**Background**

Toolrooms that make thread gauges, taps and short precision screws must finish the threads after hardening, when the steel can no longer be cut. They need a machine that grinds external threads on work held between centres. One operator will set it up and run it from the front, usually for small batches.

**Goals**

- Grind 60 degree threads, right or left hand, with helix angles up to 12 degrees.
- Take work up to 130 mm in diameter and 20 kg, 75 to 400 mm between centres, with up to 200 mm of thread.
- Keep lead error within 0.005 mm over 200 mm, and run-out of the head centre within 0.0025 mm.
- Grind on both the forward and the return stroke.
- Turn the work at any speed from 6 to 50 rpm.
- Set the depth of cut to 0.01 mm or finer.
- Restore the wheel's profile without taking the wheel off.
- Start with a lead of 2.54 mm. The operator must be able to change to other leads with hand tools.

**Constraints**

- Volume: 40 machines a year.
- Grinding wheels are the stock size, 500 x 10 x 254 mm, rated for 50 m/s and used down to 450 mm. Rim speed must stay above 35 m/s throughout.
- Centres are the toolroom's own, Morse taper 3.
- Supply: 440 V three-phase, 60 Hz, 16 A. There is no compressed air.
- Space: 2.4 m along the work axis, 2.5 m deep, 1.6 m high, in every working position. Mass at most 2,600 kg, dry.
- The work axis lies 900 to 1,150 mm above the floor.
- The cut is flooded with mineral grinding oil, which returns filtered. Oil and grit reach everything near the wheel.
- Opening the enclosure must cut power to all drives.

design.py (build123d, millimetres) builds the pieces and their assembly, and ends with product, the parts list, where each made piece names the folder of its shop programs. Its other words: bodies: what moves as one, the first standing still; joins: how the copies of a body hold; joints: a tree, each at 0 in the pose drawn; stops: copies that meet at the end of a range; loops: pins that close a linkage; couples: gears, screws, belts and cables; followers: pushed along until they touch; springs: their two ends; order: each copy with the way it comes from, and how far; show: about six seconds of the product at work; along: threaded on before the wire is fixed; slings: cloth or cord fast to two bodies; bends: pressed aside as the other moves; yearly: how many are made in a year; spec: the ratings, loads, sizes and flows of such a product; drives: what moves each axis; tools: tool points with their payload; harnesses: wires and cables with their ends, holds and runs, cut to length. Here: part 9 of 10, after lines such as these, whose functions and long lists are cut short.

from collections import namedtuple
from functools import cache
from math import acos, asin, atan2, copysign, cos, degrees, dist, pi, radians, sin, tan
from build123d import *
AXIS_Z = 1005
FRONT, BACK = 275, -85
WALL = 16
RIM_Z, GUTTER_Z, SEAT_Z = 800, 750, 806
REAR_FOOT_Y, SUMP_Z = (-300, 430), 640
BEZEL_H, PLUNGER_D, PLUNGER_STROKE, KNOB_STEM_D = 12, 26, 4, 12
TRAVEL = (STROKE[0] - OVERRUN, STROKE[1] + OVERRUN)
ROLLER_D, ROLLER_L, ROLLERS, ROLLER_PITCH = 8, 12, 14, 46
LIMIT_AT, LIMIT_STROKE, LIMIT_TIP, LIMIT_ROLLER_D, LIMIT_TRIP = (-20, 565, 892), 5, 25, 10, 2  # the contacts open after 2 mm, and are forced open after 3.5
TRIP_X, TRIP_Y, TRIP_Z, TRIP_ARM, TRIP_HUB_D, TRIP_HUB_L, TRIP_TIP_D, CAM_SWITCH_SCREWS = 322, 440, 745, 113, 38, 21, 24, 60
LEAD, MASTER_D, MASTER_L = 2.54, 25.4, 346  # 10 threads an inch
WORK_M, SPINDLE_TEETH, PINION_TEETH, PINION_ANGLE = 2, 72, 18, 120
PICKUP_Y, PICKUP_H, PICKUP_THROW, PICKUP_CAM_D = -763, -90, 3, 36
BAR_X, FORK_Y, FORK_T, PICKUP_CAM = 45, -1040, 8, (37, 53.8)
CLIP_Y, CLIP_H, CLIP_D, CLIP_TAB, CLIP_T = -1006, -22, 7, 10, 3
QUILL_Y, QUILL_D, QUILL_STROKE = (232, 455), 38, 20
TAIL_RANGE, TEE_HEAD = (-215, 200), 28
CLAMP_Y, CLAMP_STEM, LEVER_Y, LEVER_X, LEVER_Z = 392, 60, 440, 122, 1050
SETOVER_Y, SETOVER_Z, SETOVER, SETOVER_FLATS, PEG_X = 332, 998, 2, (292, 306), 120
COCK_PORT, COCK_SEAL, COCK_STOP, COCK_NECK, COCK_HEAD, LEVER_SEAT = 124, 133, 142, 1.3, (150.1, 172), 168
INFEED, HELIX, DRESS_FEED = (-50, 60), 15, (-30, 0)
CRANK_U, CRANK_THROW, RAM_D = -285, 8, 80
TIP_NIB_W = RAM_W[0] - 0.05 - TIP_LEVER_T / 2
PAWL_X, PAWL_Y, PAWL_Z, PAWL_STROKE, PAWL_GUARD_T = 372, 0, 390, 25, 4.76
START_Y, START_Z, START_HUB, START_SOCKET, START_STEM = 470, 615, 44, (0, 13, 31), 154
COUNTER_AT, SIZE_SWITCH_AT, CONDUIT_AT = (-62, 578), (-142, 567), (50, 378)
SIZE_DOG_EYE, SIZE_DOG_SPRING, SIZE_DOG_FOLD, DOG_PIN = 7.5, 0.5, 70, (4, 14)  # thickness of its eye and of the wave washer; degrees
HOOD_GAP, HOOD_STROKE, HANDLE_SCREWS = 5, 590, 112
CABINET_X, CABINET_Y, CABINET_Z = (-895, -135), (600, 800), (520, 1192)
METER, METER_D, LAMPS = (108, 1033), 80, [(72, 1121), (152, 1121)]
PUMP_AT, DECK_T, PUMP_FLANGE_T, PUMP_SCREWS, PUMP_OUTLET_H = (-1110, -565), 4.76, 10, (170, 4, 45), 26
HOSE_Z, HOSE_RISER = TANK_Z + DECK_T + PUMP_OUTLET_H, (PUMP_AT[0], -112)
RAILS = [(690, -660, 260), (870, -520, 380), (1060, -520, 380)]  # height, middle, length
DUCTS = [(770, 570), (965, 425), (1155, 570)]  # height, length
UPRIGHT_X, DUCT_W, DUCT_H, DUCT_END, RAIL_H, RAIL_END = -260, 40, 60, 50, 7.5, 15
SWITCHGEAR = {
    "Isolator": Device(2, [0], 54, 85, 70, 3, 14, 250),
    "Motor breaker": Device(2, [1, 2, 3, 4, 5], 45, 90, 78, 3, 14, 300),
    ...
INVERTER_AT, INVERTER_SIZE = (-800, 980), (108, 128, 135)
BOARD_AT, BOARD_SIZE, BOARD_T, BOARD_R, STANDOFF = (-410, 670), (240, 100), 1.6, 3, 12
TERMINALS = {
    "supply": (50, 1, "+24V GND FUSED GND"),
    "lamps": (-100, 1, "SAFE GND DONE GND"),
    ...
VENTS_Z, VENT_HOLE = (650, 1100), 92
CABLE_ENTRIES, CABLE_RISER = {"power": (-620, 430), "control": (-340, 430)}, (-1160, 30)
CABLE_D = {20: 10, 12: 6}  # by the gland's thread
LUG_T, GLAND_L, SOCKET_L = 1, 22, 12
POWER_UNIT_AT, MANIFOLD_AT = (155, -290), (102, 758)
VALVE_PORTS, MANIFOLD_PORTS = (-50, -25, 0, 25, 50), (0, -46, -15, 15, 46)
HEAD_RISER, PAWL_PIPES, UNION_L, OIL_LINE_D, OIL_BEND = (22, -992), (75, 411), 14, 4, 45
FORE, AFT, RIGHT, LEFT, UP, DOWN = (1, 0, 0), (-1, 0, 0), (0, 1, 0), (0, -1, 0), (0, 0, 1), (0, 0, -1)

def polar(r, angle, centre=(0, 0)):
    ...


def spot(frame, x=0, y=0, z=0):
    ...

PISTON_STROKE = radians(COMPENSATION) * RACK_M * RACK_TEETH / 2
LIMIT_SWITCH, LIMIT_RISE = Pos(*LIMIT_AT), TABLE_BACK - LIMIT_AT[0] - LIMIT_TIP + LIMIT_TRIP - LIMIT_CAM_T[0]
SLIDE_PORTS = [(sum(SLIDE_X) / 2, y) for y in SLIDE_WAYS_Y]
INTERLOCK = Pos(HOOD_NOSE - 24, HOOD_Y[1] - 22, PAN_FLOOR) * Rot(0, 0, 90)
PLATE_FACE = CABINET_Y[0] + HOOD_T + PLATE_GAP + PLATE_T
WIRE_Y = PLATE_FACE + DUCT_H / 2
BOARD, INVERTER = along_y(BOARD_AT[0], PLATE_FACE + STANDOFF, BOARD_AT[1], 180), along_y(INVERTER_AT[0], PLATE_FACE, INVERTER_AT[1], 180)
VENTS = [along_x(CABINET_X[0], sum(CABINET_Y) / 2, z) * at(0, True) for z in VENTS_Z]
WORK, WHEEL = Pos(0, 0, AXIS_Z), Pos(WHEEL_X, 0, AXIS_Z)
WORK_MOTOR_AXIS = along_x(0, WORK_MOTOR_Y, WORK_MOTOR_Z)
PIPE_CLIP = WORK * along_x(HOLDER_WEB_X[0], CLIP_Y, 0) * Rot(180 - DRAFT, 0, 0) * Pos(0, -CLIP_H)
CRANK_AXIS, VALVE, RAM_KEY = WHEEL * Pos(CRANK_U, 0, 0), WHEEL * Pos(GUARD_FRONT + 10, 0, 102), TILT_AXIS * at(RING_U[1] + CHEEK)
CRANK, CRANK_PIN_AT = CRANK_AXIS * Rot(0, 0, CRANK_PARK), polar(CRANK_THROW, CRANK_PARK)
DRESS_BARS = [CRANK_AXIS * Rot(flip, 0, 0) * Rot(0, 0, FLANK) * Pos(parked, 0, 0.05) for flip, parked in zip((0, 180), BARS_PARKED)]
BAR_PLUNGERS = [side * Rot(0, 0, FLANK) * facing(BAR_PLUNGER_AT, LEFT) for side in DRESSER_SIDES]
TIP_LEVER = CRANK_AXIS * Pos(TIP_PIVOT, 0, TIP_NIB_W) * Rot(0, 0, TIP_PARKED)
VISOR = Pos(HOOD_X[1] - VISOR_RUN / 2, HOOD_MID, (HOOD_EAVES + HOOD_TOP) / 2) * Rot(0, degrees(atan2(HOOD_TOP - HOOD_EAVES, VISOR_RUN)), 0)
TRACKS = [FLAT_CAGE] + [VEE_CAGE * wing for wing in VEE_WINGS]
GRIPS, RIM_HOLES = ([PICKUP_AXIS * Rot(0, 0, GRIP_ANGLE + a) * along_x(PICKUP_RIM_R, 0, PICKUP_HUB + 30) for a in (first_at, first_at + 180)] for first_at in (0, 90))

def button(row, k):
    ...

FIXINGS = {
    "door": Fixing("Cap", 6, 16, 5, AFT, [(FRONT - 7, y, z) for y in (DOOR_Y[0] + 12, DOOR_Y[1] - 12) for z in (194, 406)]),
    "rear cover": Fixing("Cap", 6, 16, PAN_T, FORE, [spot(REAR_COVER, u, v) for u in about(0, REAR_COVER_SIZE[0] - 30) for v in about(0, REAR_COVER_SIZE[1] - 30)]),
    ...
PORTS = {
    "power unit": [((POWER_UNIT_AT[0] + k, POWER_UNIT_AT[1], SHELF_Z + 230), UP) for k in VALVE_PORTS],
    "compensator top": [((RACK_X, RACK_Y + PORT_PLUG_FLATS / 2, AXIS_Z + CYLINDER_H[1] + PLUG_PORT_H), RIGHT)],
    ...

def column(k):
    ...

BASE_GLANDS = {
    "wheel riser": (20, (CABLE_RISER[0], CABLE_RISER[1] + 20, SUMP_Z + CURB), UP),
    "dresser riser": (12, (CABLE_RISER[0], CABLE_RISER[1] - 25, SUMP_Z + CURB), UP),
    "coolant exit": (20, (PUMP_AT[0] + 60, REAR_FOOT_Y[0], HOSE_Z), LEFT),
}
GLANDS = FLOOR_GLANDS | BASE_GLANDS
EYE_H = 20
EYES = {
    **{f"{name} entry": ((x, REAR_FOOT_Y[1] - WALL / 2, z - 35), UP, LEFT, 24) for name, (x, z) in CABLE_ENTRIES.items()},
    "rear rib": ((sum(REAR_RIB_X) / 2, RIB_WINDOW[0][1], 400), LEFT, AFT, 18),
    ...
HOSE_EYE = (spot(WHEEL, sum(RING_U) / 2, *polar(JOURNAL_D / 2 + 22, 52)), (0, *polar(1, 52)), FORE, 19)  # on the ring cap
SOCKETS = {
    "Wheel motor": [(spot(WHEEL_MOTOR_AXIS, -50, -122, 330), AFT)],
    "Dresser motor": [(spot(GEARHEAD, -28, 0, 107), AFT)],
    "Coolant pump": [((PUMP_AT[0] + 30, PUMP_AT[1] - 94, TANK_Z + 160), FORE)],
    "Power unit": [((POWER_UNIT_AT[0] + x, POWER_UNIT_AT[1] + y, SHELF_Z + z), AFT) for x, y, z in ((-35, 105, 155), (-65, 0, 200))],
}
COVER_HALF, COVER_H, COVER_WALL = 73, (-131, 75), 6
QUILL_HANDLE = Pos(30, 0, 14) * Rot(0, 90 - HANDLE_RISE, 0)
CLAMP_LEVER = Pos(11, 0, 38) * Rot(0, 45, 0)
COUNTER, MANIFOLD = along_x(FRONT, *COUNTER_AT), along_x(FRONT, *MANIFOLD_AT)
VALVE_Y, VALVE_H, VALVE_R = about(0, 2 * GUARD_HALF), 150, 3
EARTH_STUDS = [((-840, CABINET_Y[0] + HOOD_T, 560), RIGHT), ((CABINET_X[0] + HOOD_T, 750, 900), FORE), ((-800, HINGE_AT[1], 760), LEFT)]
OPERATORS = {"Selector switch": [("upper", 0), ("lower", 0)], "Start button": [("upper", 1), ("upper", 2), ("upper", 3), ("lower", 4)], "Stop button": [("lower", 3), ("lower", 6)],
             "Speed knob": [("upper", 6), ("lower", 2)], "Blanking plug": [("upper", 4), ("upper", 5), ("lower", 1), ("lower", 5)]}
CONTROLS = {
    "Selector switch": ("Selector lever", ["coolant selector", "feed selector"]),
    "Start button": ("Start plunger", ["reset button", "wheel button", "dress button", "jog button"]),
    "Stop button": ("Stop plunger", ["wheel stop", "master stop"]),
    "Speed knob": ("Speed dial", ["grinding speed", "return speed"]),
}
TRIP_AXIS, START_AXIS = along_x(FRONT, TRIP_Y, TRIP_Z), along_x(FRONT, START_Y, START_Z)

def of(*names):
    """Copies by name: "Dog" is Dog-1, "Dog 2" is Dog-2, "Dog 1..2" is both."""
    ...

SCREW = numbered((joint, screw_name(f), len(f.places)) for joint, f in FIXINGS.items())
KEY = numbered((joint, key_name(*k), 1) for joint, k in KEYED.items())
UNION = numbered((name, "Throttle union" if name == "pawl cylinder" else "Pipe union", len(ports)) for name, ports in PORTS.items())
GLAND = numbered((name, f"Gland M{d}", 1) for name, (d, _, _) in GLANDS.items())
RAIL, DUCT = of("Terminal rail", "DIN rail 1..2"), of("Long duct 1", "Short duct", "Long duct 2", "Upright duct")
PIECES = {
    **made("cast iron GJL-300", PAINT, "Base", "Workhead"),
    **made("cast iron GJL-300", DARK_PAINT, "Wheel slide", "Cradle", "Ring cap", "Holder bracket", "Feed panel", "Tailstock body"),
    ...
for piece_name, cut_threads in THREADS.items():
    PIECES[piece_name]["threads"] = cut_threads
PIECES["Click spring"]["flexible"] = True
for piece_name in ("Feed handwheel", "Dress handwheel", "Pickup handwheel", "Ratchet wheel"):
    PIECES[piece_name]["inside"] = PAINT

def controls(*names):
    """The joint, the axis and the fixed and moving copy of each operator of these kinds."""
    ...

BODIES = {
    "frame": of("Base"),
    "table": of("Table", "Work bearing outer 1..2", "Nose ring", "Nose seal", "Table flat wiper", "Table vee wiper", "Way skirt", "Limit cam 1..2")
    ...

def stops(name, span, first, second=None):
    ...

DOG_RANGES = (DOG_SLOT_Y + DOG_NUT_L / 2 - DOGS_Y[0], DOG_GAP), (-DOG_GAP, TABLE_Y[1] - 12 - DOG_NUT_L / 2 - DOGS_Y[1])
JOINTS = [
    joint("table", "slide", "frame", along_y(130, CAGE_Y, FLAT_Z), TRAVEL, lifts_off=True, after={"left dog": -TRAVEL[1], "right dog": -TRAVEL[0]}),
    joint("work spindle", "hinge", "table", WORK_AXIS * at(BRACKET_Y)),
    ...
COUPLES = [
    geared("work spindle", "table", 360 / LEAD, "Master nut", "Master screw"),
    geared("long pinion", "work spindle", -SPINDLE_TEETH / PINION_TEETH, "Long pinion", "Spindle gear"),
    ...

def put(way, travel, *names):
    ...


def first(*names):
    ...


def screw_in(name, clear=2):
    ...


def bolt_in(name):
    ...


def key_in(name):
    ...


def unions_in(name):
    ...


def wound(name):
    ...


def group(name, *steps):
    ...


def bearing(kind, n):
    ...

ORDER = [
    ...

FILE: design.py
    group("dresser drive", first("Dresser motor", "Dresser motor shaft"), put(DOWN, 20, "Dresser crank"), screw_in("dresser crank", 6)),
    group("tip lever", first("Tip lever"), put(tuple(Plane(TIP_LEVER).x_dir), 20, "Diamond nib 3"), screw_in("nib 3")),
    group("dresser cover", first("Dresser cover"), put(FORE, 30, "Dresser wiper 1"), screw_in("upper wiper", 20)),
    group("dresser", first("Dresser ram"), put(AFT, 50, "Dresser nut"), put(UP, 30, "Dresser dowel 1..2"), put(FORE, 20, "Dresser wiper 2"), screw_in("lower wiper"),
          put(DOWN, 30, "@tip lever"), put(DOWN, 30, "Tip pivot"), *[put(UP, 40, name) for name in ("@diamond bar 2", "@diamond bar 1", "@dresser cover")], screw_in("dresser cover"),
          put(UP, 70, "@dresser drive"), screw_in("dresser motor"), *[put(tuple(Plane(seat).z_dir), 40, f"Bar plunger {n}") for n, seat in enumerate(BAR_PLUNGERS, 1)], put(UP, 15, "Oil cup 4")),
    group("dresser screw", first("Dresser screw"), put(AFT, 60, "Dresser cap"), put(AFT, 40, "Dresser pulley"), screw_in("dresser pulley")),
    group("faced wheel", first("Grinding wheel"), put(LEFT, 10, "Wheel blotter 1"), put(RIGHT, 10, "Wheel blotter 2")),
    group("grinding wheel", first("Wheel hub"), put(LEFT, 40, "@faced wheel"), put(LEFT, 30, "Wheel flange"), screw_in("wheel flange"), screw_in("balance", 6)),
    group("cock", first("Coolant cock"), put(DOWN, 30, "Cock seal"), put(UP, 20, "Cock lever"), screw_in("cock lever", 20)),
    group("nozzle", first("Coolant nozzle"), put(DOWN, 20, "Spout socket", "Coolant spout"), put(FORE, 20, "Throttle screw")),
    group("valve", first("Coolant valve"), put(UP, 50, "@cock"), screw_in("cock"), screw_in("valve lug"), put(DOWN, 20, "@nozzle"), put(RIGHT, 20, "Hose tail")),
    group("wheel motor", first("Motor mount"), put(UP, 50, "Wheel motor", "Wheel motor shaft"), screw_in("wheel motor", 15),
          put([(0, 0, 10), (-40, 0, 0)], 0, "Motor nut 1..2"), put([(0, 0, 10), (40, 0, 0)], 0, "Motor nut 3..4")),
    group("wheelhead", first("Cradle"), put(UP, 80, "Tilt segment"), put(UP, 100, "Helix scale"), screw_in("tilt segment"), put(FORE, 20, "Ram wiper"), put(FORE, 200, "@dresser"), put(DOWN, 40, "Ram key"), screw_in("ram key"),
          put(AFT, 130, "@dresser screw"), screw_in("dresser cap"), put([(85, 0, 0), (0, -200, 0)], 0, "Wheel guard"), screw_in("wheel guard"), put(RIGHT, 480, "@cartridge"), screw_in("cartridge clamp"),
          put(LEFT, 100, "@grinding wheel"), put(LEFT, 30, "Wheel nut"), put(LEFT, 30, "Guard cover"), screw_in("guard cover"),
          put(UP, 250, "@wheel motor"), screw_in("belt jack"),
          *[put([(0, 0, 41), (u, 0, 0), (0, 0, 300)], 0, part) for u, n in ((-25, 0), (25, 2)) for part in (f"Mount washer {n + 1}..{n + 2}", SCREW["motor mount"][n:n + 2])],
          key_in("wheel motor"), put(RIGHT, 100, "Belt case"), screw_in("belt case"), put(RIGHT, 70, "Wheel pulley", "Wheel motor pulley"), screw_in("wheel motor pulley"),
          put(RIGHT, 20, "Pulley washer"), put(RIGHT, 20, "Check nut 5"), wound("Wheel belt"), put(RIGHT, 60, "Belt cover"), screw_in("belt cover")),
    put(UP, 400, "@wheelhead"), put(UP, 250, "Ring cap"), screw_in("ring cap"), screw_in("tilt stop"), put(UP, 50, "Tilt clamp screw"), put(UP, 50, "Tilt worm"), put(LEFT, 180, "Tilt shaft"), put(UP, 40, "Worm pin"),
    put(LEFT, 80, "Tilt handwheel"), screw_in("tilt handwheel"), put(UP, 30, "Tilt pointer"), screw_in("tilt pointer"), wound("Dresser belt"),
    put(UP, 70, "Helix index"), screw_in("helix index"), put(LEFT, 30, "Tilt ratchet hub", "Tilt ratchet lever"), put(LEFT, 20, "Tilt ratchet washer"), screw_in("tilt ratchet"),
    # table and workhead
    group("way plate", first("Way plate"), unions_in("table ways"), screw_in("way gallery"), screw_in("way front"), put(RIGHT, 20, "Bed flat wiper", "Bed vee wiper"), screw_in("bed wipers")),
    put(UP, 30, "Way dowel 1..2"), put(UP, 60, "@way plate"), screw_in("way plate"), put(UP, 60, "Table stop pin"),
    put(UP, 30, "Roller cage", "Vee cage"), *[put(tuple(Plane(track).z_dir), 30, f"Way roller {n * ROLLERS + 1}..{(n + 1) * ROLLERS}") for n, track in enumerate(TRACKS)],
    group("table", first("Table"), put(LEFT, 40, bearing("Work", 1)), put(AFT, 20, "Way skirt", "Limit cam 1..2"), screw_in("way skirt"), screw_in("limit cam"),
          put(RIGHT, 600, "Dog nut 1"), put(RIGHT, 400, "Dog nut 2"), screw_in("slot end"), put(LEFT, 20, "Table flat wiper", "Table vee wiper"), screw_in("table wipers")),
    put(UP, 700, "@table"), put([(-15, 0, 0), (0, 0, 200)], 0, "Limit switch", "Limit plunger"), screw_in("limit switch"),
    group("worm", first("Work worm"), put(FORE, 20, bearing("Gear", 4)), put(AFT, 110, bearing("Gear", 3))),
    group("pickup shaft", first("Pickup shaft"), put(FORE, 60, "Pickup seal")),
    group("workhead", first("Workhead"), put(RIGHT, 50, "Steady bush"), put(LEFT, 20, "Seat plug"), put([(-110, 0, 0), (0, 0, 150)], 0, "@pickup shaft"), put(AFT, 170, "@worm"), put(AFT, 100, "Worm cap"), screw_in("worm cap"),
          put(AFT, 100, "Worm seal", "Oil plug 1..2", "Sight glass"),
          put(RIGHT, 400, bearing("Gear", 1)), put(UP, 150, "Work worm wheel"),
          group("pinion", first("Long pinion"), key_in("worm wheel"), put(RIGHT, 20, bearing("Gear", 2))), put(RIGHT, 420, "@pinion"), screw_in("worm wheel"), put(RIGHT, 40, "Pinion cap"), screw_in("pinion cap")),
    put(UP, 20, "Workhead packing 1..2"), put(UP, 100, "@workhead"), screw_in("workhead"), put(RIGHT, 30, "Lid seal"),
    group("work spindle", first("Work spindle"), put(LEFT, 720, bearing("Work", 2))), group("nose ring", first("Nose ring"), put(RIGHT, 20, "Nose seal")),
    put([(polar(10, 180 - PINION_ANGLE)[0], 0, polar(10, 180 - PINION_ANGLE)[1]), (0, 0, 170)], 0, "Spindle gear"), put(LEFT, 20, "Bearing locknut 1"), put(RIGHT, 780, "@work spindle"),
    put([(0, -29, 0), (0, 0, 60)], 0, KEY["spindle gear"]), screw_in("spindle gear"), put(RIGHT, 40, "@nose ring"), put([(0, 30, 0), (0, 0, 450)], 0, SCREW["nose ring"]), {"put": of("Gaiter"), "in_place": "tied"},
    put(LEFT, 230, "Master nut"), screw_in("master nut"), put(LEFT, 190, "Nut cap"), group("slide bar", first("Slide bar"), put(LEFT, 90, "Bar seal")), put(LEFT, 200, "@slide bar"),
    group("piston", first("Rack piston"), put(DOWN, 10, "Piston seal 1"), put(UP, 10, "Piston seal 2")),
    group("lead cartridge", first("Screw holder"), *[put(RIGHT, 80, part) for part in (bearing("Lead", 1), "Lead sleeve", bearing("Lead", 2), "Holder nut")]),
    group("holder", first("Holder bracket"), put(UP, 100, "@piston"), put(UP, 20, "Plug washer 1"), put(UP, 20, "Port plug"), put(DOWN, 20, "Plug washer 2"),
          put(DOWN, 20, "Stop plug"), group("compensator stop", first(SCREW["compensator stop"]), put(UP, 35, "Sealing nut")), put(DOWN, 35, "@compensator stop"),
          unions_in("compensator top"), unions_in("compensator bottom"),
          put(RIGHT, 135, "Holder spring"), put(RIGHT, 180, "@lead cartridge"), put((BAR_X, 0, PICKUP_H), 120, "Fork")),
    put(LEFT, 20, "Bracket dowel 1..2"), put(LEFT, 120, "@holder"), put([(0, -33, 0), (250, 0, 0)], 0, SCREW["holder bracket"][:2]),
    put([(0, -33, 0), (-200, 0, 0)], 0, SCREW["holder bracket"][2:]), put(AFT, 20, "Pipe clip"), screw_in("pipe clip"), screw_in("fork"), put(LEFT, MASTER_L + 110, "Master screw"), screw_in("master screw"),
    put(LEFT, 20, "Oil meter"), put(UP, 130, "Left lid", "Right lid"), screw_in("left lid"), screw_in("right lid"), put(LEFT, 200, "End cover"), screw_in("end cover"),
    put(AFT, 50, "Lead clamp screw"),
    put(FORE, 50, "Pickup spring"), key_in("pickup"), group("pickup handwheel", first("Pickup handwheel"), *[put(tuple(Plane(grip).z_dir), 15, f"Grip screw {n + 1}") for n, grip in enumerate(GRIPS)]),
    put(FORE, 50, "@pickup handwheel"), put(FORE, 30, "Hub washer 4"), put(FORE, 30, "Dome nut 4"),
    put(RIGHT, 30, "Driver plate"), screw_in("driver"), put(RIGHT, 20, "Drive pin"), put(RIGHT, 110, "Centre 1"), put(FORE, 120, "@valve"), screw_in("coolant valve"),
    # work drive
    put(LEFT, 40, "Motor plate"), screw_in("motor plate"), put(LEFT, 30, "Conduit"), put(LEFT, 300, "Work motor", "Work motor shaft"), screw_in("work motor"),
    put(AFT, 120, "Guard plate"), put(AFT, 30, "Guard pillar 1..2"), key_in("work motor"), key_in("worm pulley"), put(AFT, 100, "Work motor pulley", "Worm pulley"), screw_in("work motor pulley"),
    put(AFT, 40, "Hub washer 5"), put(AFT, 40, "Pulley nut"), wound("Work belt"),
    group("belt guard", first("Guard lid"), put(FORE, 20, "Guard band")), put(AFT, 140, "@belt guard"), screw_in("guard lid"),
    # tailstock, dogs, levers, panel
    screw_in("near tail stop"), put([(0, 360, 0), (0, 0, 60)], 0, "Tee bolt"), screw_in("far tail stop"), put(UP, 140, "Tailstock base"), put(UP, 40, "Setover nut"),
    group("tailstock", first("Tailstock body"), put(LEFT, 220, "Quill"), put(UP, 50, "Quill pin"), put(RIGHT, 60, "Quill spring"), put(RIGHT, 60, "Spring cap"), screw_in("spring cap"),
          put(UP, 30, "Quill lever"), put(UP, 50, "Shoulder screw"), put(tuple(Plane(QUILL_HANDLE).z_dir), 20, "Quill handle"), put(UP, 20, "Oil cup 1"), put(LEFT, 100, "Centre 2"), put(AFT, 30, "Quill lock screw")),
    put(UP, 110, "@tailstock"), put(FORE, 170, "Setover screw"), put(FORE, 70, "Setover cap"), screw_in("setover cap"), put(FORE, 60, "Setover dial"), screw_in("setover dial"),
    put(UP, 30, "Clamp nut"), put(tuple(Plane(CLAMP_LEVER).z_dir), 20, "Clamp lever"), put(tuple(Plane(CLAMP_LEVER).z_dir), 20, "Clamp knob"),
    *[group(f"{side} dog", first(SCREW[f"{side} dog"]), *[put(FIXINGS[f"{side} dog"].way, 60, f"{name} {n + 1}") for name in ("Dog locknut", "Dog")]) for n, side in enumerate(("left", "right"))],
    put(FORE, 80, "@left dog"), put(FORE, 80, "@right dog"), screw_in("dogs"),
    put(FORE, 40, "Trip lever", "Start hub"), screw_in("trip lever"), screw_in("start hub"), put((1, 0, 1), 20, "Start lever"), put((1, 0, 1), 20, "Start knob"),
    group("panel", first("Control panel"), *[put(FORE, 70, unit) for *_, unit in controls(*CONTROLS)], put(FORE, 70, "Blanking plug 1..4"), put(AFT, 60, "Ring nut 1..14")),
    put(FORE, 60, "@panel"), screw_in("control panel"),
    put(FORE, 40, "Upper name plate", "Data plate 1..2"), *map(screw_in, ("upper plate", "data plate", "oil plate", "bed end", "base front")),
    # tank; once the motors are wired, covers and hood
    group("pump deck", first("Pump deck"), put(DOWN, 20, "Weld nut 1..4")),
    group("tank", first("Tank trough"), put(UP, 520, "Tank baffle 1..2"), put(LEFT, 20, "Tank end 1"), put(RIGHT, 20, "Tank end 2"), put(UP, 20, "@pump deck"),
          put(AFT, 20, "Drain socket"), put(AFT, 20, "Tank plug"),
          put(UP, 400, "Coolant pump", "Pump impeller"), screw_in("pump"), put(UP, 40, "Return pipe")),
    put(LEFT, 700, "@tank"), put([(0, -80, 0), (0, 0, 520)], 0, "Filter basket"), put(LEFT, 450, "Tank lid"),
    *[put([(0, 80, 0), (0, 0, -25), (0, 120, 0)], 0, f"{size} duct lid {n}") for size in ("Long", "Short") for n in (1, 2)], put(RIGHT, 200, "Stud washer 10"), put(RIGHT, 200, "Stud nut 10"), screw_in("base earth"),
    *[put([(50, 0, 0), (0, 100, 0)], 0, f"Stud {name} 11") for name in ("washer", "nut")],
    put(UP, 30, "Terminal box lid"), screw_in("terminal box"), put(FORE, 250, "Access door"), screw_in("door"), put(FORE, 40, "Lower name plate"), screw_in("lower plate"),
    group("rear cover", first("Rear cover"), put(FORE, 20, "Tail bearing"), *bolt_in("tail bearing")), put(AFT, 50, "@rear cover"), screw_in("rear cover"),
    group("door", first("Cabinet door"), put(LEFT, 20, "Handle nut 1..2"), *[put([(-10, 0, 0), (0, 50, 0)], 0, f"Hinge eye leaf {n}", f"Hinge pin leaf {n}") for n in (1, 2)], put(RIGHT, 30, "Latch body", "Latch key"),
          put(LEFT, 20, "Latch nut"), put(LEFT, 20, "Latch cam"), screw_in("latch cam"), put(RIGHT, 30, "Earth stud 3"), put(LEFT, 30, "Stud washer 12"), put(LEFT, 30, "Stud nut 12")),
    put([(-18, 0, 0), (0, 100, 0)], 0, "@door"), screw_in("hinges"), put(RIGHT, 30, "Main handle"), screw_in("main handle"),
    group("rear hood", first("Rear hood"), put(AFT, 20, "Hood back"), put(LEFT, 20, "Panel stud 1..5"), put(RIGHT, 30, "Side panel"), put(RIGHT, 20, "Stud washer 1..5"), put(RIGHT, 20, "Stud nut 1..5")),
    put(UP, 650, "@rear hood"), *bolt_in("rear hood"), *bolt_in("hood stops"), *bolt_in("hood front stops"),
    group("front hood", first("Front hood"), put(FORE, 20, "Hood nose"), put(DOWN, 30, "Hood runner 1..2"), put(tuple(Plane(VISOR).z_dir), 20, "Hood handle"), screw_in("hood handle")),
    put(UP, 650, "@front hood"),
]


# =====================================================================================================
# Wiring
def moved(point, way, by):
    return tuple(Vector(point) + Vector(way) * by)


def terminals(copy, point, out, pitch=5, row=FORE, by="ferrule"):
    return {"on": of(copy)[0], "by": by, "at": point, "out": out, "row": row, "pitch": pitch}


def switch_end(copy, point, out=AFT):
    return terminals(copy, point, out, 2, RIGHT, "screw")


def plug(piece, kind, n=0):
    foot, out = SOCKETS[piece][n]
    return {"on": of(piece)[0], "by": kind, "at": moved(foot, out, SOCKET_L), "out": out, "fitted_in_place": True}


def board_end(name):
    return {"board": "Cycle board-1", "ref": f"J{list(TERMINALS).index(name) + 1}", "out": (0, 0, TERMINALS[name][1])}


def device_end(name, n, side):
    device = SWITCHGEAR[name]
    return terminals(f"{name} {n}", (column(device.columns[n - 1]), WIRE_Y, RAILS[device.rail][0] + side * device.height / 2), (0, 0, side), device.pitch)


def stud_end(n, out):
    seat, way = EARTH_STUDS[n - 1]
    return {"on": f"Earth stud-{n}", "by": "ring M5", "at": seat, "out": out, "row": way}


def holds(*names):
    """Glands, cable ties and the pipe clip, by name."""
    glands = {f"{name} gland": {"by": GLAND[name][0], "at": moved(seat, way, GLAND_L - 7), "along": way} for name, (_, seat, way) in GLANDS.items() if name in names}
    ties = {name: tie("Base-1", *eye) for name, eye in EYES.items()} | {"ring cap": tie("Ring cap-1", *HOSE_EYE)}
    ties["clip"] = {"by": "Pipe clip-1", "at": spot(PIPE_CLIP, z=CLIP_D / 2), "along": tuple(-Plane(PIPE_CLIP).y_dir)}
    return glands | {name: hold for name, hold in ties.items() if name in names}


def tie(copy, foot, off, along, d):
    return {"tie": copy, "at": moved(foot, off, EYE_H + d / 2), "along": along}


def wires(nets, size, amps, *firsts):
    """Wires side by side from each end to the next; an end is named with the pin of the first net."""
    pins = [first.split(".") for first in firsts]
    return [[net, f"{a}.{int(m) + k}", f"{b}.{int(n) + k}", size, amps] for (a, m), (b, n) in zip(pins, pins[1:]) for k, net in enumerate(nets.split())]


def motor_cable(name, end, kind="4x1.5 cable 600 V"):
    nets = [f"{name}_{phase}" for phase in "UVW"] if name in MOTOR_AMPS else ["L1", "L2", "L3"]
    cores = [[net, str(k), str(k), colour, MOTOR_AMPS.get(name, 10)] for k, (net, colour) in enumerate(zip(nets, ("brown", "black", "grey")), 1)]
    return {"kind": kind, "d": CABLE_D[20], "from": name, "to": end, "cores": [*cores, ["PE", "4", "4", "green-yellow", 0]]}


def control_cable(name, end, amps, kind=None, first_pin=1):
    nets, colours = TERMINALS[name][2].split(), "white brown green yellow grey pink blue red black violet orange grey-pink red-blue".split()
    return {"kind": kind or f"{len(nets)}x0.75 cable", "d": CABLE_D[GLANDS[name][0]], "from": name, "to": end,
            "cores": [[net, str(k + 1), str(k + first_pin), colours[k], amps] for k, net in enumerate(nets)]}


def dressed(prefix, ends, legs, along):
    """Breakouts and hand-bent runs from legs that meet at points; where only two meet, they become one run."""
    def tips():
        return [tip for leg in legs for tip in (leg[0], leg[-1]) if tip not in ends]

    def place(stop):
        if stop in TERMINALS:
            return spot(BOARD, TERMINALS[stop][0], BOARD_SIZE[1] / 2 + 4, 7)
        return moved(ends[stop]["at"], ends[stop].get("out", (0, 0, 0)), 5) if stop in ends else stop

    for point in sorted({tip for tip in tips() if tips().count(tip) == 2}):
        a, b = (leg if leg[-1] == point else leg[::-1] for leg in legs if point in (leg[0], leg[-1]))
        legs = [leg for leg in legs if point not in (leg[0], leg[-1])] + [a + b[-2::-1]]
    names = {point: f"{prefix} {n}" for n, point in enumerate(sorted(set(tips())), 1)}
    runs = [{"via": [names.get(leg[0], leg[0]), round(sum(dist(place(a), place(b)) for a, b in zip(leg, leg[1:])) + 0.4), *leg[1:-1], names.get(leg[-1], leg[-1])], "dressed": True} for leg in legs]
    return {name: {"at": point, "along": along(point)} for point, name in names.items()}, runs


def harness(name, ends, held, runs, after="@tank", **conductors):
    return {"name": name, "after": after, "ends": ends, "holds": held, "runs": runs, **conductors}


def cabinet_harness():
    """Single wires, led from each row of terminals straight into the nearest duct."""
    tags = {"Isolator": "Q0", "Motor breaker": "Q{}", "Control supply": "G", "Safety relay": "KS", "Contactor": "K{}", "Terminal strip": "X{}"}
    ends, legs, low = {}, [], DUCTS[0][0]

    def drop(name, end, x, z, *points):
        ends[name] = end
        legs.append([name, *points, (x, WIRE_Y, z)])

    for name, device in SWITCHGEAR.items():
        for n, k in enumerate(device.columns, 1):
            for word, side in (("top", 1), ("bottom", -1))[:2 if device.rail else 1]:
                drop(f"{tags[name].format(n)} {word}", device_end(name, n, side), column(k), DUCTS[device.rail - (side < 0)][0])
    for name, (u, edge, _) in TERMINALS.items():
        if edge > 0:
            drop(name, board_end(name), BOARD_AT[0] - u, low)
    for name, k, pitch in (("drive mains", 9.5, 7.5), ("drive control", 8, 3.5)):
        foot = (column(k), PLATE_FACE + 60, INVERTER_FOOT)
        drop(name, terminals("Work inverter", foot, DOWN, pitch), column(k), low, moved(foot, DOWN, 30), (column(k), WIRE_Y, low + 50))
    drop("fan", terminals("Filter fan", spot(VENTS[0], -36, -36, -32), FORE, row=RIGHT), column(9.5), low, (column(9.5), WIRE_Y + 8, VENTS_Z[0] + 40), (column(9.5), WIRE_Y, low - 40))
    for name, copy, (y, z), depth, slot in (("meter", "Load meter", METER, 45, 1045), ("H1", "Pilot lamp 1", LAMPS[0], 48, 1120), ("H2", "Pilot lamp 2", LAMPS[1], 48, 1120)):
        back = (CABINET_X[1] - depth, CABINET_Y[0] + y, z)
        drop(name, terminals(copy, back, AFT, 8, UP), UPRIGHT_X, slot, (UPRIGHT_X + 48, *back[1:]), (UPRIGHT_X + 38, WIRE_Y, slot))
    places = sorted({leg[-1] for leg in legs} | {(UPRIGHT_X, WIRE_Y, z) for z, _ in DUCTS})
    for row in [[p for p in places if p[2] == z] for z, _ in DUCTS] + [[p for p in places if p[0] == UPRIGHT_X]]:
        legs += map(list, zip(row, row[1:]))
    breakouts, runs = dressed("duct", ends, legs, lambda place: UP if place[0] == UPRIGHT_X else FORE)
    heavy, power, earth, control = "2.5 mm2 black 600 V", "1.5 mm2 black 600 V", "2.5 mm2 green-yellow", "0.75 mm2 blue"
    circuit = [
        ("L1 L2 L3", heavy, 10, "X4 top.1", "Q0 top.1"), ("1L1 1L2 1L3", heavy, 10, "Q0 bottom.1", *[f"Q{n} top.1" for n in range(1, 6)]),
        *[(f"{n + 1}L1 {n + 1}L2 {n + 1}L3", power, amps, f"Q{n} bottom.1", f"K{n} top.1") for n, amps in enumerate(MOTOR_AMPS.values(), 1)],
        ("6L1 6L2 6L3", power, 0.3, "Q5 bottom.1", "G bottom.1"), ("7L1 7L2 7L3", power, MOTOR_AMPS["work"], "K4 bottom.1", "drive mains.1"),
        ("METER", power, MOTOR_AMPS["wheel"], "K1 bottom.1", "meter.1"), ("wheel_U", power, MOTOR_AMPS["wheel"], "meter.2", "X1 top.1"), ("wheel_V wheel_W", power, MOTOR_AMPS["wheel"], "K1 bottom.2", "X1 top.2"),
        ("coolant_U coolant_V coolant_W", power, MOTOR_AMPS["coolant"], "K2 bottom.1", "X2 top.1"), ("oil_U oil_V oil_W", power, MOTOR_AMPS["oil"], "K3 bottom.1", "X3 top.1"),
        ("PE", earth, 0, *[f"X{n} top.4" for n in range(1, 6)]), ("PE", earth, 0, "X5 top.2", "G bottom.4"), ("PE", earth, 0, "X5 top.1", "drive mains.4"),
        ("+24V GND", "1.5 mm2 blue", 4, "G top.1", "supply.1"), ("FUSED GND", control, 0.2, "supply.3", "fan.1"),
        (TERMINALS["inverter"][2], "0.5 mm2 orange 600 V", 0.02, "inverter.1", "drive control.1"),
        ("SAFE GND", control, 0.1, "lamps.1", "H1.1"), ("DONE GND", control, 0.1, "lamps.3", "H2.1"),
        ("FUSED S11 S12", control, 0.1, "safety.1", "KS top.1"), ("FUSED", control, 3.7, "safety.4", "KS top.4"), ("GND RESET S21 S22", control, 0.1, "safety.5", "KS bottom.1"),
        ("SAFE", control, 3.7, "safety.9", "KS bottom.5"),
        ("HOLD WHEEL", control, 1.2, "contactors.1", "K1 top.4"), ("WHEEL", control, 1.2, "K1 top.5", "K1 bottom.4"), ("COOLANT", control, 0.25, "contactors.3", "K2 top.5"),
        ("SAFE", control, 0.5, "contactors.4", "K3 top.5", "K4 top.5"), ("GND", control, 1, "contactors.5", *[f"K{n} bottom.5" for n in range(1, 5)]),
    ]
    return harness("Cabinet", ends, breakouts, runs, "Stud nut-9", wires=[wire for row in circuit for wire in wires(*row)])


def motor_harness():
    ends = {name: device_end("Terminal strip", n, -1) for n, name in enumerate(("wheel", "coolant", "oil"), 1)} | {
        "work": terminals("Work inverter", (*GLANDS["work"][1][:2], INVERTER_FOOT), DOWN, 7.5), "dresser": board_end("dresser"),
        "wheel motor": plug("Wheel motor", "M12 power 4"), "pump": plug("Coolant pump", "M12 power 4"), "power unit": plug("Power unit", "M12 power 4"),
        "work motor": terminals("Work motor", spot(WORK_MOTOR_AXIS, -14, 176, 42), RIGHT, 9), "dresser motor": plug("Dresser motor", "M12 4")}
    risers = [moved(GLANDS[f"{name} riser"][1], DOWN, 75) for name in ("wheel", "dresser")]
    runs = [
        *[out_of_cabinet(name, *lengths, "power") for name, lengths in {"wheel": (160, 295), "coolant": (160, 290), "oil": (160, 290), "work": (412, 420), "dresser": (114, 300)}.items()],
        tied("power entry", 385, (-640, 220, 410), "rear rib"),
        ["rear rib", 590, (-1000, 100, 420), (-1135, 58, 500), risers[0], "wheel riser gland", 795, (-1185, 55, 830), (-1300, 140, 1020), (-1250, 290, 1165), "wheel motor"],
        ["rear rib", 600, (-1000, 70, 420), (-1135, 12, 500), risers[1], "dresser riser gland", 975, (-1185, 0, 850), (-1170, -10, 1080), (-900, 0, 1112), (-720, 0, 1112), "dresser motor"],
        ["rear rib", 645, (-960, 60, 410), (-1045, -150, 500), "coolant exit gland", 465, (-1010, -450, 560), (-940, -590, 640), (-975, -655, 657), "pump"],
        tied("power entry", 445, (-590, 210, 340), "front rib", 430, (-250, 40, 265), "sill"), ["sill", 220, (0, -130, 290), "power unit"],
        ["sill", 460, (10, -130, 255), (-20, -300, 300), "left wall", 595, (25, -610, 365), *[(CONDUIT_AT[0], y, CONDUIT_AT[1]) for y in (-760, -850, -930)], "work motor"],
    ]
    cables = [motor_cable("wheel", "wheel motor", "4x1.5 robot cable 600 V"), motor_cable("coolant", "pump"), motor_cable("oil", "power unit"),
              motor_cable("work", "work motor", "4x1.5 screened cable 600 V"), control_cable("dresser", "dresser motor", 0.7, "3x0.75 robot cable")]
    return harness("Motors", ends, holds(*MOTOR_AMPS, "dresser", *BASE_GLANDS, "power entry", "rear rib", "front rib", "sill", "left wall"), runs, cables=cables)


def control_harness():
    contacts = {("upper", 6): "REF GRIND REF_LOW", ("lower", 6): "S11 STOP S21 STOP_2", ("lower", 4): "SAFE RUN", ("lower", 3): "SAFE HOLD", ("upper", 3): "WHEEL DRESS",
                ("lower", 2): "REF RETURN REF_LOW", ("upper", 2): "HOLD WHEEL", ("upper", 1): "FUSED RESET", ("lower", 0): "SAFE FEED", ("upper", 0): "WHEEL COOLANT"}
    blocks, (loom_x, loom_z) = {"size": 275, "counter": 275, "start": 265, "speed": 280, "trip": 278, "panel": 305, "valves": 330}, (205, 636)
    ends = {name: board_end(name) for name in blocks} | {
        "trip switch": switch_end("Cam switch case 1", spot(TRIP_AXIS)), "start switch": switch_end("Cam switch case 2", spot(START_AXIS)),
        "stroke counter": switch_end("Stroke counter", spot(COUNTER)), "size switch": switch_end("Size switch", (FRONT, *SIZE_SWITCH_AT)),
        "valve block": plug("Power unit", "M12 4", 1), "loom": {"by": "strip", "at": (loom_x, -330, loom_z), "along": LEFT}}
    legs, pins = [], {net: [f"loom.{n}"] for n, net in enumerate(TERMINALS["panel"][2].split() + TERMINALS["speed"][2].split(), 1)}
    for (row, k), nets in contacts.items():
        name, back = f"{row} {k + 1}", spot(button(row, k), z=-48)
        ends[name] = terminals(next(f"{piece} {places.index((row, k)) + 1}" for piece, places in OPERATORS.items() if (row, k) in places), back, AFT, 6, RIGHT)
        legs.append([name, (loom_x + 15, *back[1:]), (loom_x, min(back[1], -360), loom_z)])
        for n, net in enumerate(nets.split(), 1):
            pins[net].append(f"{name}.{n}")
    trunk = ["loom", *sorted({leg[-1] for leg in legs}, reverse=True)]
    breakouts, runs = dressed("loom", ends, legs + [list(leg) for leg in zip(trunk, trunk[1:])], lambda _: LEFT)
    runs += [
        *[out_of_cabinet(name, 114, length, "control") for name, length in blocks.items()],
        tied("control entry", 480, (-290, 200, 390), "window", 205, (10, 150, 385), "right wall", 205, (35, 215, 590), "right end", 210, (70, 440, 582), "switches"),
        ["switches", 175, (195, 485, 610), (220, 482, 630), (250, START_Y, START_Z), "start switch"], ["switches", 285, (205, 465, 630), (190, 445, 715), (230, TRIP_Y, TRIP_Z), "trip switch"],
        tied("window", 350, (20, 100, 385), (0, 10, 480), "back wall", 450, (-35, -200, 540), (-10, -250, 680), "ceiling", 185, (190, -260, 665), "loom"),
        ["back wall", 340, (-35, -220, 450), (-10, -290, 380), "valve block"],
        ["ceiling", 405, (205, -250, 640), (190, -110, 590), (240, *COUNTER_AT), "stroke counter"], ["ceiling", 350, (195, -265, 640), (190, -180, 570), (240, *SIZE_SWITCH_AT), "size switch"],
    ]
    cables = [control_cable("size", "size switch", 0.1), control_cable("counter", "stroke counter", 0.2), control_cable("start", "start switch", 0.1), control_cable("trip", "trip switch", 0.1),
              control_cable("valves", "valve block", 0.75), control_cable("panel", "loom", 0.5, "14x0.5 cable"), control_cable("speed", "loom", 0.01, "4x0.5 screened cable", 14)]
    return harness("Controls", ends, holds(*blocks, "control entry", "window", "right wall", "right end", "switches", "back wall", "ceiling") | breakouts, runs, "Stud nut-9", cables=cables,
                   wires=[wire for net, chain in pins.items() for wire in wires(net, "0.75 mm2 blue", 0.5, *chain)])


def oil_harness(name, after, lines, *runs):
    """Hoses between unions, which are named by their group of ports and their number in it."""
    ends = {}
    for end in (end for line in lines for end in line):
        ports, _, n = end.rpartition(" ")
        seat, out = PORTS[ports][int(n) - 1]
        ends[end] = {"on": UNION[ports][int(n) - 1], "by": "fitting", "at": moved(seat, out, UNION_L), "out": out}
    eyes = holds(*[stop for run in runs for stop in (run["via"] if isinstance(run, dict) else run)])
    return harness(name, ends, eyes, list(runs), after, cables=[{"kind": "black PA hose 4x2.5", "d": OIL_LINE_D, "from": a, "to": b} for a, b in lines])


def oil_harnesses():
    bend = [(HEAD_RISER[0], *polar(OIL_BEND, a, (HEAD_RISER[1] + OIL_BEND, GUTTER_Z + 5))) for a in (270, 225, 180)]
    riser = [*bend, (*HEAD_RISER, AXIS_Z + COVER_H[0] + COVER_WALL)]
    outlets = [seat for seat, _ in PORTS["manifold"]]
    return [
        oil_harness("Compensator lines", SCREW["fork"][0], [("power unit 1", "compensator top 1"), ("power unit 2", "compensator bottom 1")],
                    ["power unit 1", 475, (100, -310, 540), (65, -450, 700), "oil ceiling"], ["power unit 2", 480, (120, -310, 540), (70, -450, 700), "oil ceiling"], tied("oil ceiling", 335, "oil riser"),
                    ["oil riser", 428, *riser, spot(WORK, -25, -1000, -100), spot(WORK, -56, -1004, -60), "clip", 150, spot(WORK, -60, -1018, 35), spot(WORK, -42, -1045, 52), "compensator top 1"],
                    ["oil riser", 415, *riser, *[spot(WORK, *p) for p in ((5, -1005, -88), (-28, -1045, -66))], "compensator bottom 1"]),
        oil_harness("Feed and way lines", "Way dowel-2", [("power unit 3", "pawl cylinder 1"), ("power unit 4", "pawl cylinder 2"), ("power unit 5", "manifold 1"), ("manifold 3", "slide ways 1"), ("manifold 4", "slide ways 2")],
                    *[[f"power unit {n}", length, (POWER_UNIT_AT[0] + VALVE_PORTS[n - 1], -250, 470), "oil front"] for n, length in ((3, 345), (4, 335), (5, 330))],
                    *[["oil front", length, (222, 55, 440), *[(x, PAWL_PIPES[0], PAWL_PIPES[1] + h) for x in (FRONT - WALL, PAWL_X - 30)], f"pawl cylinder {n}"] for n, length, h in ((1, 290, -6), (2, 285, 6))],
                    ["oil front", 285, (234, 100, 472), (234, 135, 520), "oil upright"],
                    *[["oil upright", length, (230, outlets[n - 1][1], 725), f"manifold {n}"] for n, length in ((1, 165), (3, 170), (4, 160))],
                    tied("oil upright", 445, (220, 140, 510), (120, 110, 460), "oil window", 360, "oil rib"),
                    ["oil rib", 515, (-560, 40, 465), (SLIDE_PORTS[0][0], -190, 530), "slide ways 1"], ["oil rib", 400, (-560, 150, 470), (SLIDE_PORTS[1][0], 280, 540), "slide ways 2"]),
        oil_harness("Vee way line", "Way dowel-2", [("manifold 2", "table ways 1")], ["manifold 2", 205, moved(outlets[1], AFT, 80), (120, 28, 752), "table ways 1"]),
        oil_harness("Flat way line", "Way dowel-2", [("manifold 5", "table ways 2")], ["manifold 5", 215, moved(outlets[4], AFT, 80), (170, 180, 750), (185, 225, 752), "table ways 2"]),
    ]


def out_of_cabinet(name, inside, outside, entry):
    """From the terminals down through the gland, and from there into the base."""
    (x, y, _), (entry_x, entry_z) = GLANDS[name][1], CABLE_ENTRIES[entry]
    return [name, inside, f"{name} gland", outside, (x + (entry_x - x) / 5, y - 25, entry_z + 12), (entry_x + (x - entry_x) / 5, REAR_FOOT_Y[1] + 80, entry_z), f"{entry} entry"]


def tied(*via):
    return {"via": list(via), "cover": "ties"}


INVERTER_FOOT = INVERTER_AT[1] - INVERTER_SIZE[1] / 2
MOTOR_AMPS = {"wheel": 4.4, "coolant": 1.2, "oil": 1, "work": 2.3}
EARTH_WIRE, BASE_EARTH = "6 mm2 green-yellow flex", moved(FIXINGS["base earth"].places[0], LEFT, LUG_T)

HARNESSES = [
    cabinet_harness(), motor_harness(), control_harness(), *oil_harnesses(),
    harness("Mains", {"mains": device_end("Terminal strip", 4, -1), "works": {"by": "open", "at": (-1300, WIRE_Y, 6), "out": FORE}}, holds("mains"),
            [["mains", 160, "mains gland", 1025, (-730, WIRE_Y, 150), (-900, WIRE_Y, 8), "works"]], cables=[motor_cable("mains", "works", "4x2.5 cable 600 V")]),
    harness("Overtravel", {"interlock": board_end("interlock"), "limit switch": switch_end("Limit switch", spot(LIMIT_SWITCH, -36, 6, -30))}, holds("interlock", "pan"),
            [["interlock", 114, "interlock gland", 315, (-245, 605, 440), (-170, 575, 520), "pan", 335, (-125, 580, 720), (-115, 575, 830), "limit switch"]],
            cables=[control_cable("interlock", "limit switch", 0.1)]),
    harness("Interlock", {"limit switch": switch_end("Limit switch", spot(LIMIT_SWITCH, -36, -4, -62)),
                          "hood switch": {"on": "Hood interlock-1", "by": "lead", "at": spot(INTERLOCK), "out": DOWN}}, {},
            [["limit switch", 235, (-98, 561, 805), (-104, 561, 745), (-132, 561, 722), (-162, 560, 750), "hood switch"]],
            cables=[{"kind": "4x0.75 cable", "d": CABLE_D[12], "from": "limit switch", "to": "hood switch",
                     "cores": [[net, str(k), str(k), colour, 0.1] for k, (net, colour) in enumerate(zip(("LIMIT", "S12", "LIMIT_2", "S22"), ("white", "brown", "green", "yellow")), 1)]}]),
    harness("Earth", {"strip": device_end("Terminal strip", 5, -1), "shell": stud_end(1, FORE), "base": {"on": SCREW["base earth"][0], "by": "ring M6", "at": BASE_EARTH, "out": UP, "row": RIGHT}},
            holds("earth") | {"fork": {"at": (column(8), WIRE_Y, 620), "along": DOWN}},
            [["strip", 42, "fork", 118, "earth gland", 300, (-750, 580, 440), (-730, 460, 460), "base"], ["fork", 125, (-785, 615, 565), "shell"]],
            wires=wires("PE", EARTH_WIRE, 0, "strip.1", "shell.1") + wires("PE", "10 mm2 green-yellow flex", 0, "strip.2", "base.1")),
    harness("Door strap", {"shell": stud_end(2, DOWN), "door": stud_end(3, DOWN)}, {}, [["shell", 330, (-870, 750, 760), (-835, 770, 680), "door"]],
            wires=wires("PE", EARTH_WIRE, 0, "shell.1", "door.1"), after="Main handle-1"),
    harness("Coolant hose", {"pump": {"on": "Coolant pump-1", "by": "fitting", "at": (PUMP_AT[0], PUMP_AT[1] + 110, HOSE_Z), "out": RIGHT},
                             "valve": {"on": "Hose tail-1", "by": "fitting", "at": spot(VALVE, 0, VALVE_Y[1] + 34, COCK_PORT), "out": RIGHT}},
            holds("hose", "ring cap"),
            [["pump", 420, (PUMP_AT[0], REAR_FOOT_Y[0] + WALL, HOSE_Z), (PUMP_AT[0], -158, 563), "hose", 1010, (-1135, -112, 950), (-1100, -40, 1200), (-920, 110, 1215), "ring cap",
              980, (-400, 230, 1240), (-130, 300, 1240), (-25, 180, 1231), "valve"]], cables=[{"kind": "black PU hose 19x13", "d": 19, "from": "pump", "to": "valve"}]),
]

product = {
    "name": "Precision thread grinding machine",
    "yearly": 40,
    "pieces": PIECES,
    "bodies": BODIES,
    "joins": [
        *[[a, b, "press"] for host, guests in {
            "Base": ["Way dowel 1..2"], "Worm cap": ["Worm seal"], "Way plate": ["Table stop pin"], "Table": ["Work bearing outer 1..2"], "Work spindle": ["Work bearing inner 1..2", "Centre 1"], "Driver plate": ["Drive pin"],
            "Nose ring": ["Nose seal"], "Cradle": ["Ram wiper"], "Workhead": ["Bracket dowel 1..2", "Steady bush", "Seat plug", "Gear bearing outer 1..4"], "Long pinion": ["Gear bearing inner 1..2"], "Work worm": ["Gear bearing inner 3..4"],
            "Tailstock base": ["Setover nut"], "Quill": ["Quill pin", "Centre 2"], "Feed panel": ["Feed bush 1..2"],
            "Feed housing": ["Feed bush 3..4"], "Dress housing": ["Feed bush 5..6"], "Ratchet housing": ["Feed bush 7..8"],
            "Idler pinion 1": ["Idler gear 1", "Idler bush 1..2"], "Idler pinion 2": ["Idler gear 2", "Idler bush 3..4"],
            "Worm pin": ["Tilt worm", "Tilt shaft"], "Wheel spindle": ["Wheel bearing inner 1..4"], "Front seal cap": ["Front shaft seal"], "Rear seal cap": ["Rear shaft seal"],
            "Dresser ram": ["Dresser nut", "Dresser dowel 1..2"], "Size ring": ["Size dog pin 1..2"],
            "Jack gear": ["Idler bush 5..6"], "Rear hood": ["Panel stud 1..5"], "Cabinet shell": ["Plate stud 1..4", "Earth stud 1..2", "Clinch nut 1..4"], "Cabinet door": ["Earth stud 3", "Handle nut 1..2"],
        }.items() for b in of(host) for a in of(*guests)],
        *[[a, b, "weld"] for host, guests in {
            "Guard lid": ["Guard band"], "Front hood": ["Hood nose", "Hood runner 1..2"], "Rear hood": ["Hood back"], "Hood pan": ["Pan end"],
            "Cabinet shell": ["Cabinet end", "Cabinet floor", "Cabinet lip 1..2"], "Cabinet floor": ["Cabinet lip 1"], "Cabinet end": ["Cabinet lip 2"],
            "Cabinet door": ["Hinge eye leaf 1..2"], "Tank trough": ["Tank end 1..2", "Tank baffle 1..2", "Pump deck", "Drain socket"], "Pump deck": ["Weld nut 1..4"],
        }.items() for b in of(host) for a in of(*guests)],
        *[[copy, RAIL[device.rail], "snap"] for name, device in SWITCHGEAR.items() for copy in of(f"{name} 1..{len(device.columns)}")],
        *[[lid, duct, "snap"] for lid, duct in zip(of("Long duct lid 1", "Short duct lid 1", "Long duct lid 2", "Short duct lid 2"), DUCT)],
        *[[cage, "Way plate-1", "rests"] for cage in of("Roller cage", "Vee cage")],  # cages and rollers travel half as far as the table
        *[[copy, "Tank trough-1", "rests"] for copy in of("Filter basket", "Tank lid")],
        *[["Gaiter-1", boss, "tie"] for boss in of("Workhead", "Table")],
        ["Return pipe-1", "Drain union-1", "crimp"],  # the union's nut closes its olive on the pipe, and can be undone
        *[[blotter, "Grinding wheel-1", "glue"] for blotter in of("Wheel blotter 1..2")],
        ["Lid seal-1", "Workhead-1", "glue"],
        ["Door gasket-1", "Cabinet shell-1", "glue"],
        ["Spindle sleeve-1", "Cradle-1", "clamp"],
    ],
    "joints": JOINTS,
    "stops": [
        *stops("table", TRAVEL, of("Table", "Table stop pin")),
        *stops("limit switch", (-LIMIT_STROKE, 0), of("Limit plunger", "Limit switch")),
        *stops("infeed", INFEED, of("Wheel slide", "Base")),
        *stops("helix", (-HELIX, HELIX), of("Cradle") + SCREW["tilt stop"]),
        *stops("dresser feed", DRESS_FEED, of("Dresser ram", "Ram key")),
        *stops("quill", (0, QUILL_STROKE), of("Quill pin", "Tailstock body")),
        *stops("setover", (-SETOVER, SETOVER), of("Tailstock body", "Setover nut")),
        *stops("compensator", (-PISTON_STROKE, 0), of("Rack piston") + SCREW["compensator stop"], of("Rack piston", "Port plug")),
        *stops("feed pawl", (0, PAWL_STROKE), of("Pawl rod", "Pawl cylinder"), of("Pawl carrier") + SCREW["pawl stop"]),
        *stops("pawl", [0], of("Feed pawl", "Pawl carrier")),
        *stops("size dog", (0, SIZE_DOG_FOLD), of("Size dog", "Size dog pin 1"), of("Size dog", "Size dog pin 2")),
        *stops("coolant cock", (-90, 0), of("Coolant cock") + SCREW["cock"]),
        *stops("tailstock", TAIL_RANGE, of("Tee bolt") + SCREW["near tail stop"], of("Tee bolt") + SCREW["far tail stop"]),
        *stops("hood", (-HOOD_STROKE, 0), of("Hood runner") + SCREW["hood stops"][:1], of("Hood runner") + SCREW["hood front stops"][:1]),
        *stops("left dog", DOG_RANGES[0], of("Dog nut 1", "Table"), SCREW["left dog"] + of("Trip lever")),
        *stops("right dog", DOG_RANGES[1], SCREW["right dog"] + of("Trip lever"), of("Dog nut 2") + SCREW["slot end"]),
        *[stop for job, _, unit in controls("Start button", "Stop button") for stop in stops(job, (-PLUNGER_STROKE, 0), unit)],
    ],
    "couples": COUPLES,
    "followers": [{"joint": "slide bar", "between": of("Slide bar", "Pickup shaft"), "toward": 1},
                  {"joint": "pawl", "between": of("Feed pawl", "Ratchet wheel"), "toward": -1}, {"joint": "limit switch", "between": of("Limit plunger", "Limit cam 1..2"), "toward": 1}],
    "loops": [{"between": ["quill lever", "quill"], "type": "slot", "at": (0, LEVER_Y, LEVER_Z + 10), "axis": UP, "along": FORE},
              {"between": ["tip diamond", "dresser crank"], "type": "slot", "at": spot(CRANK, CRANK_THROW, 0, TIP_NIB_W), "axis": UP, "along": tuple(Plane(TIP_LEVER).x_dir)},
              *[{"between": [f"{side} diamond", "dresser crank"], "type": "slot", "at": spot(CRANK, CRANK_THROW, 0, w), "axis": UP, "along": tuple(Plane(bar).y_dir)}
                for side, bar, w in zip(("right", "left"), DRESS_BARS, (5, -5))]],
    "bends": [of("Click spring", "Feed ratchet")],
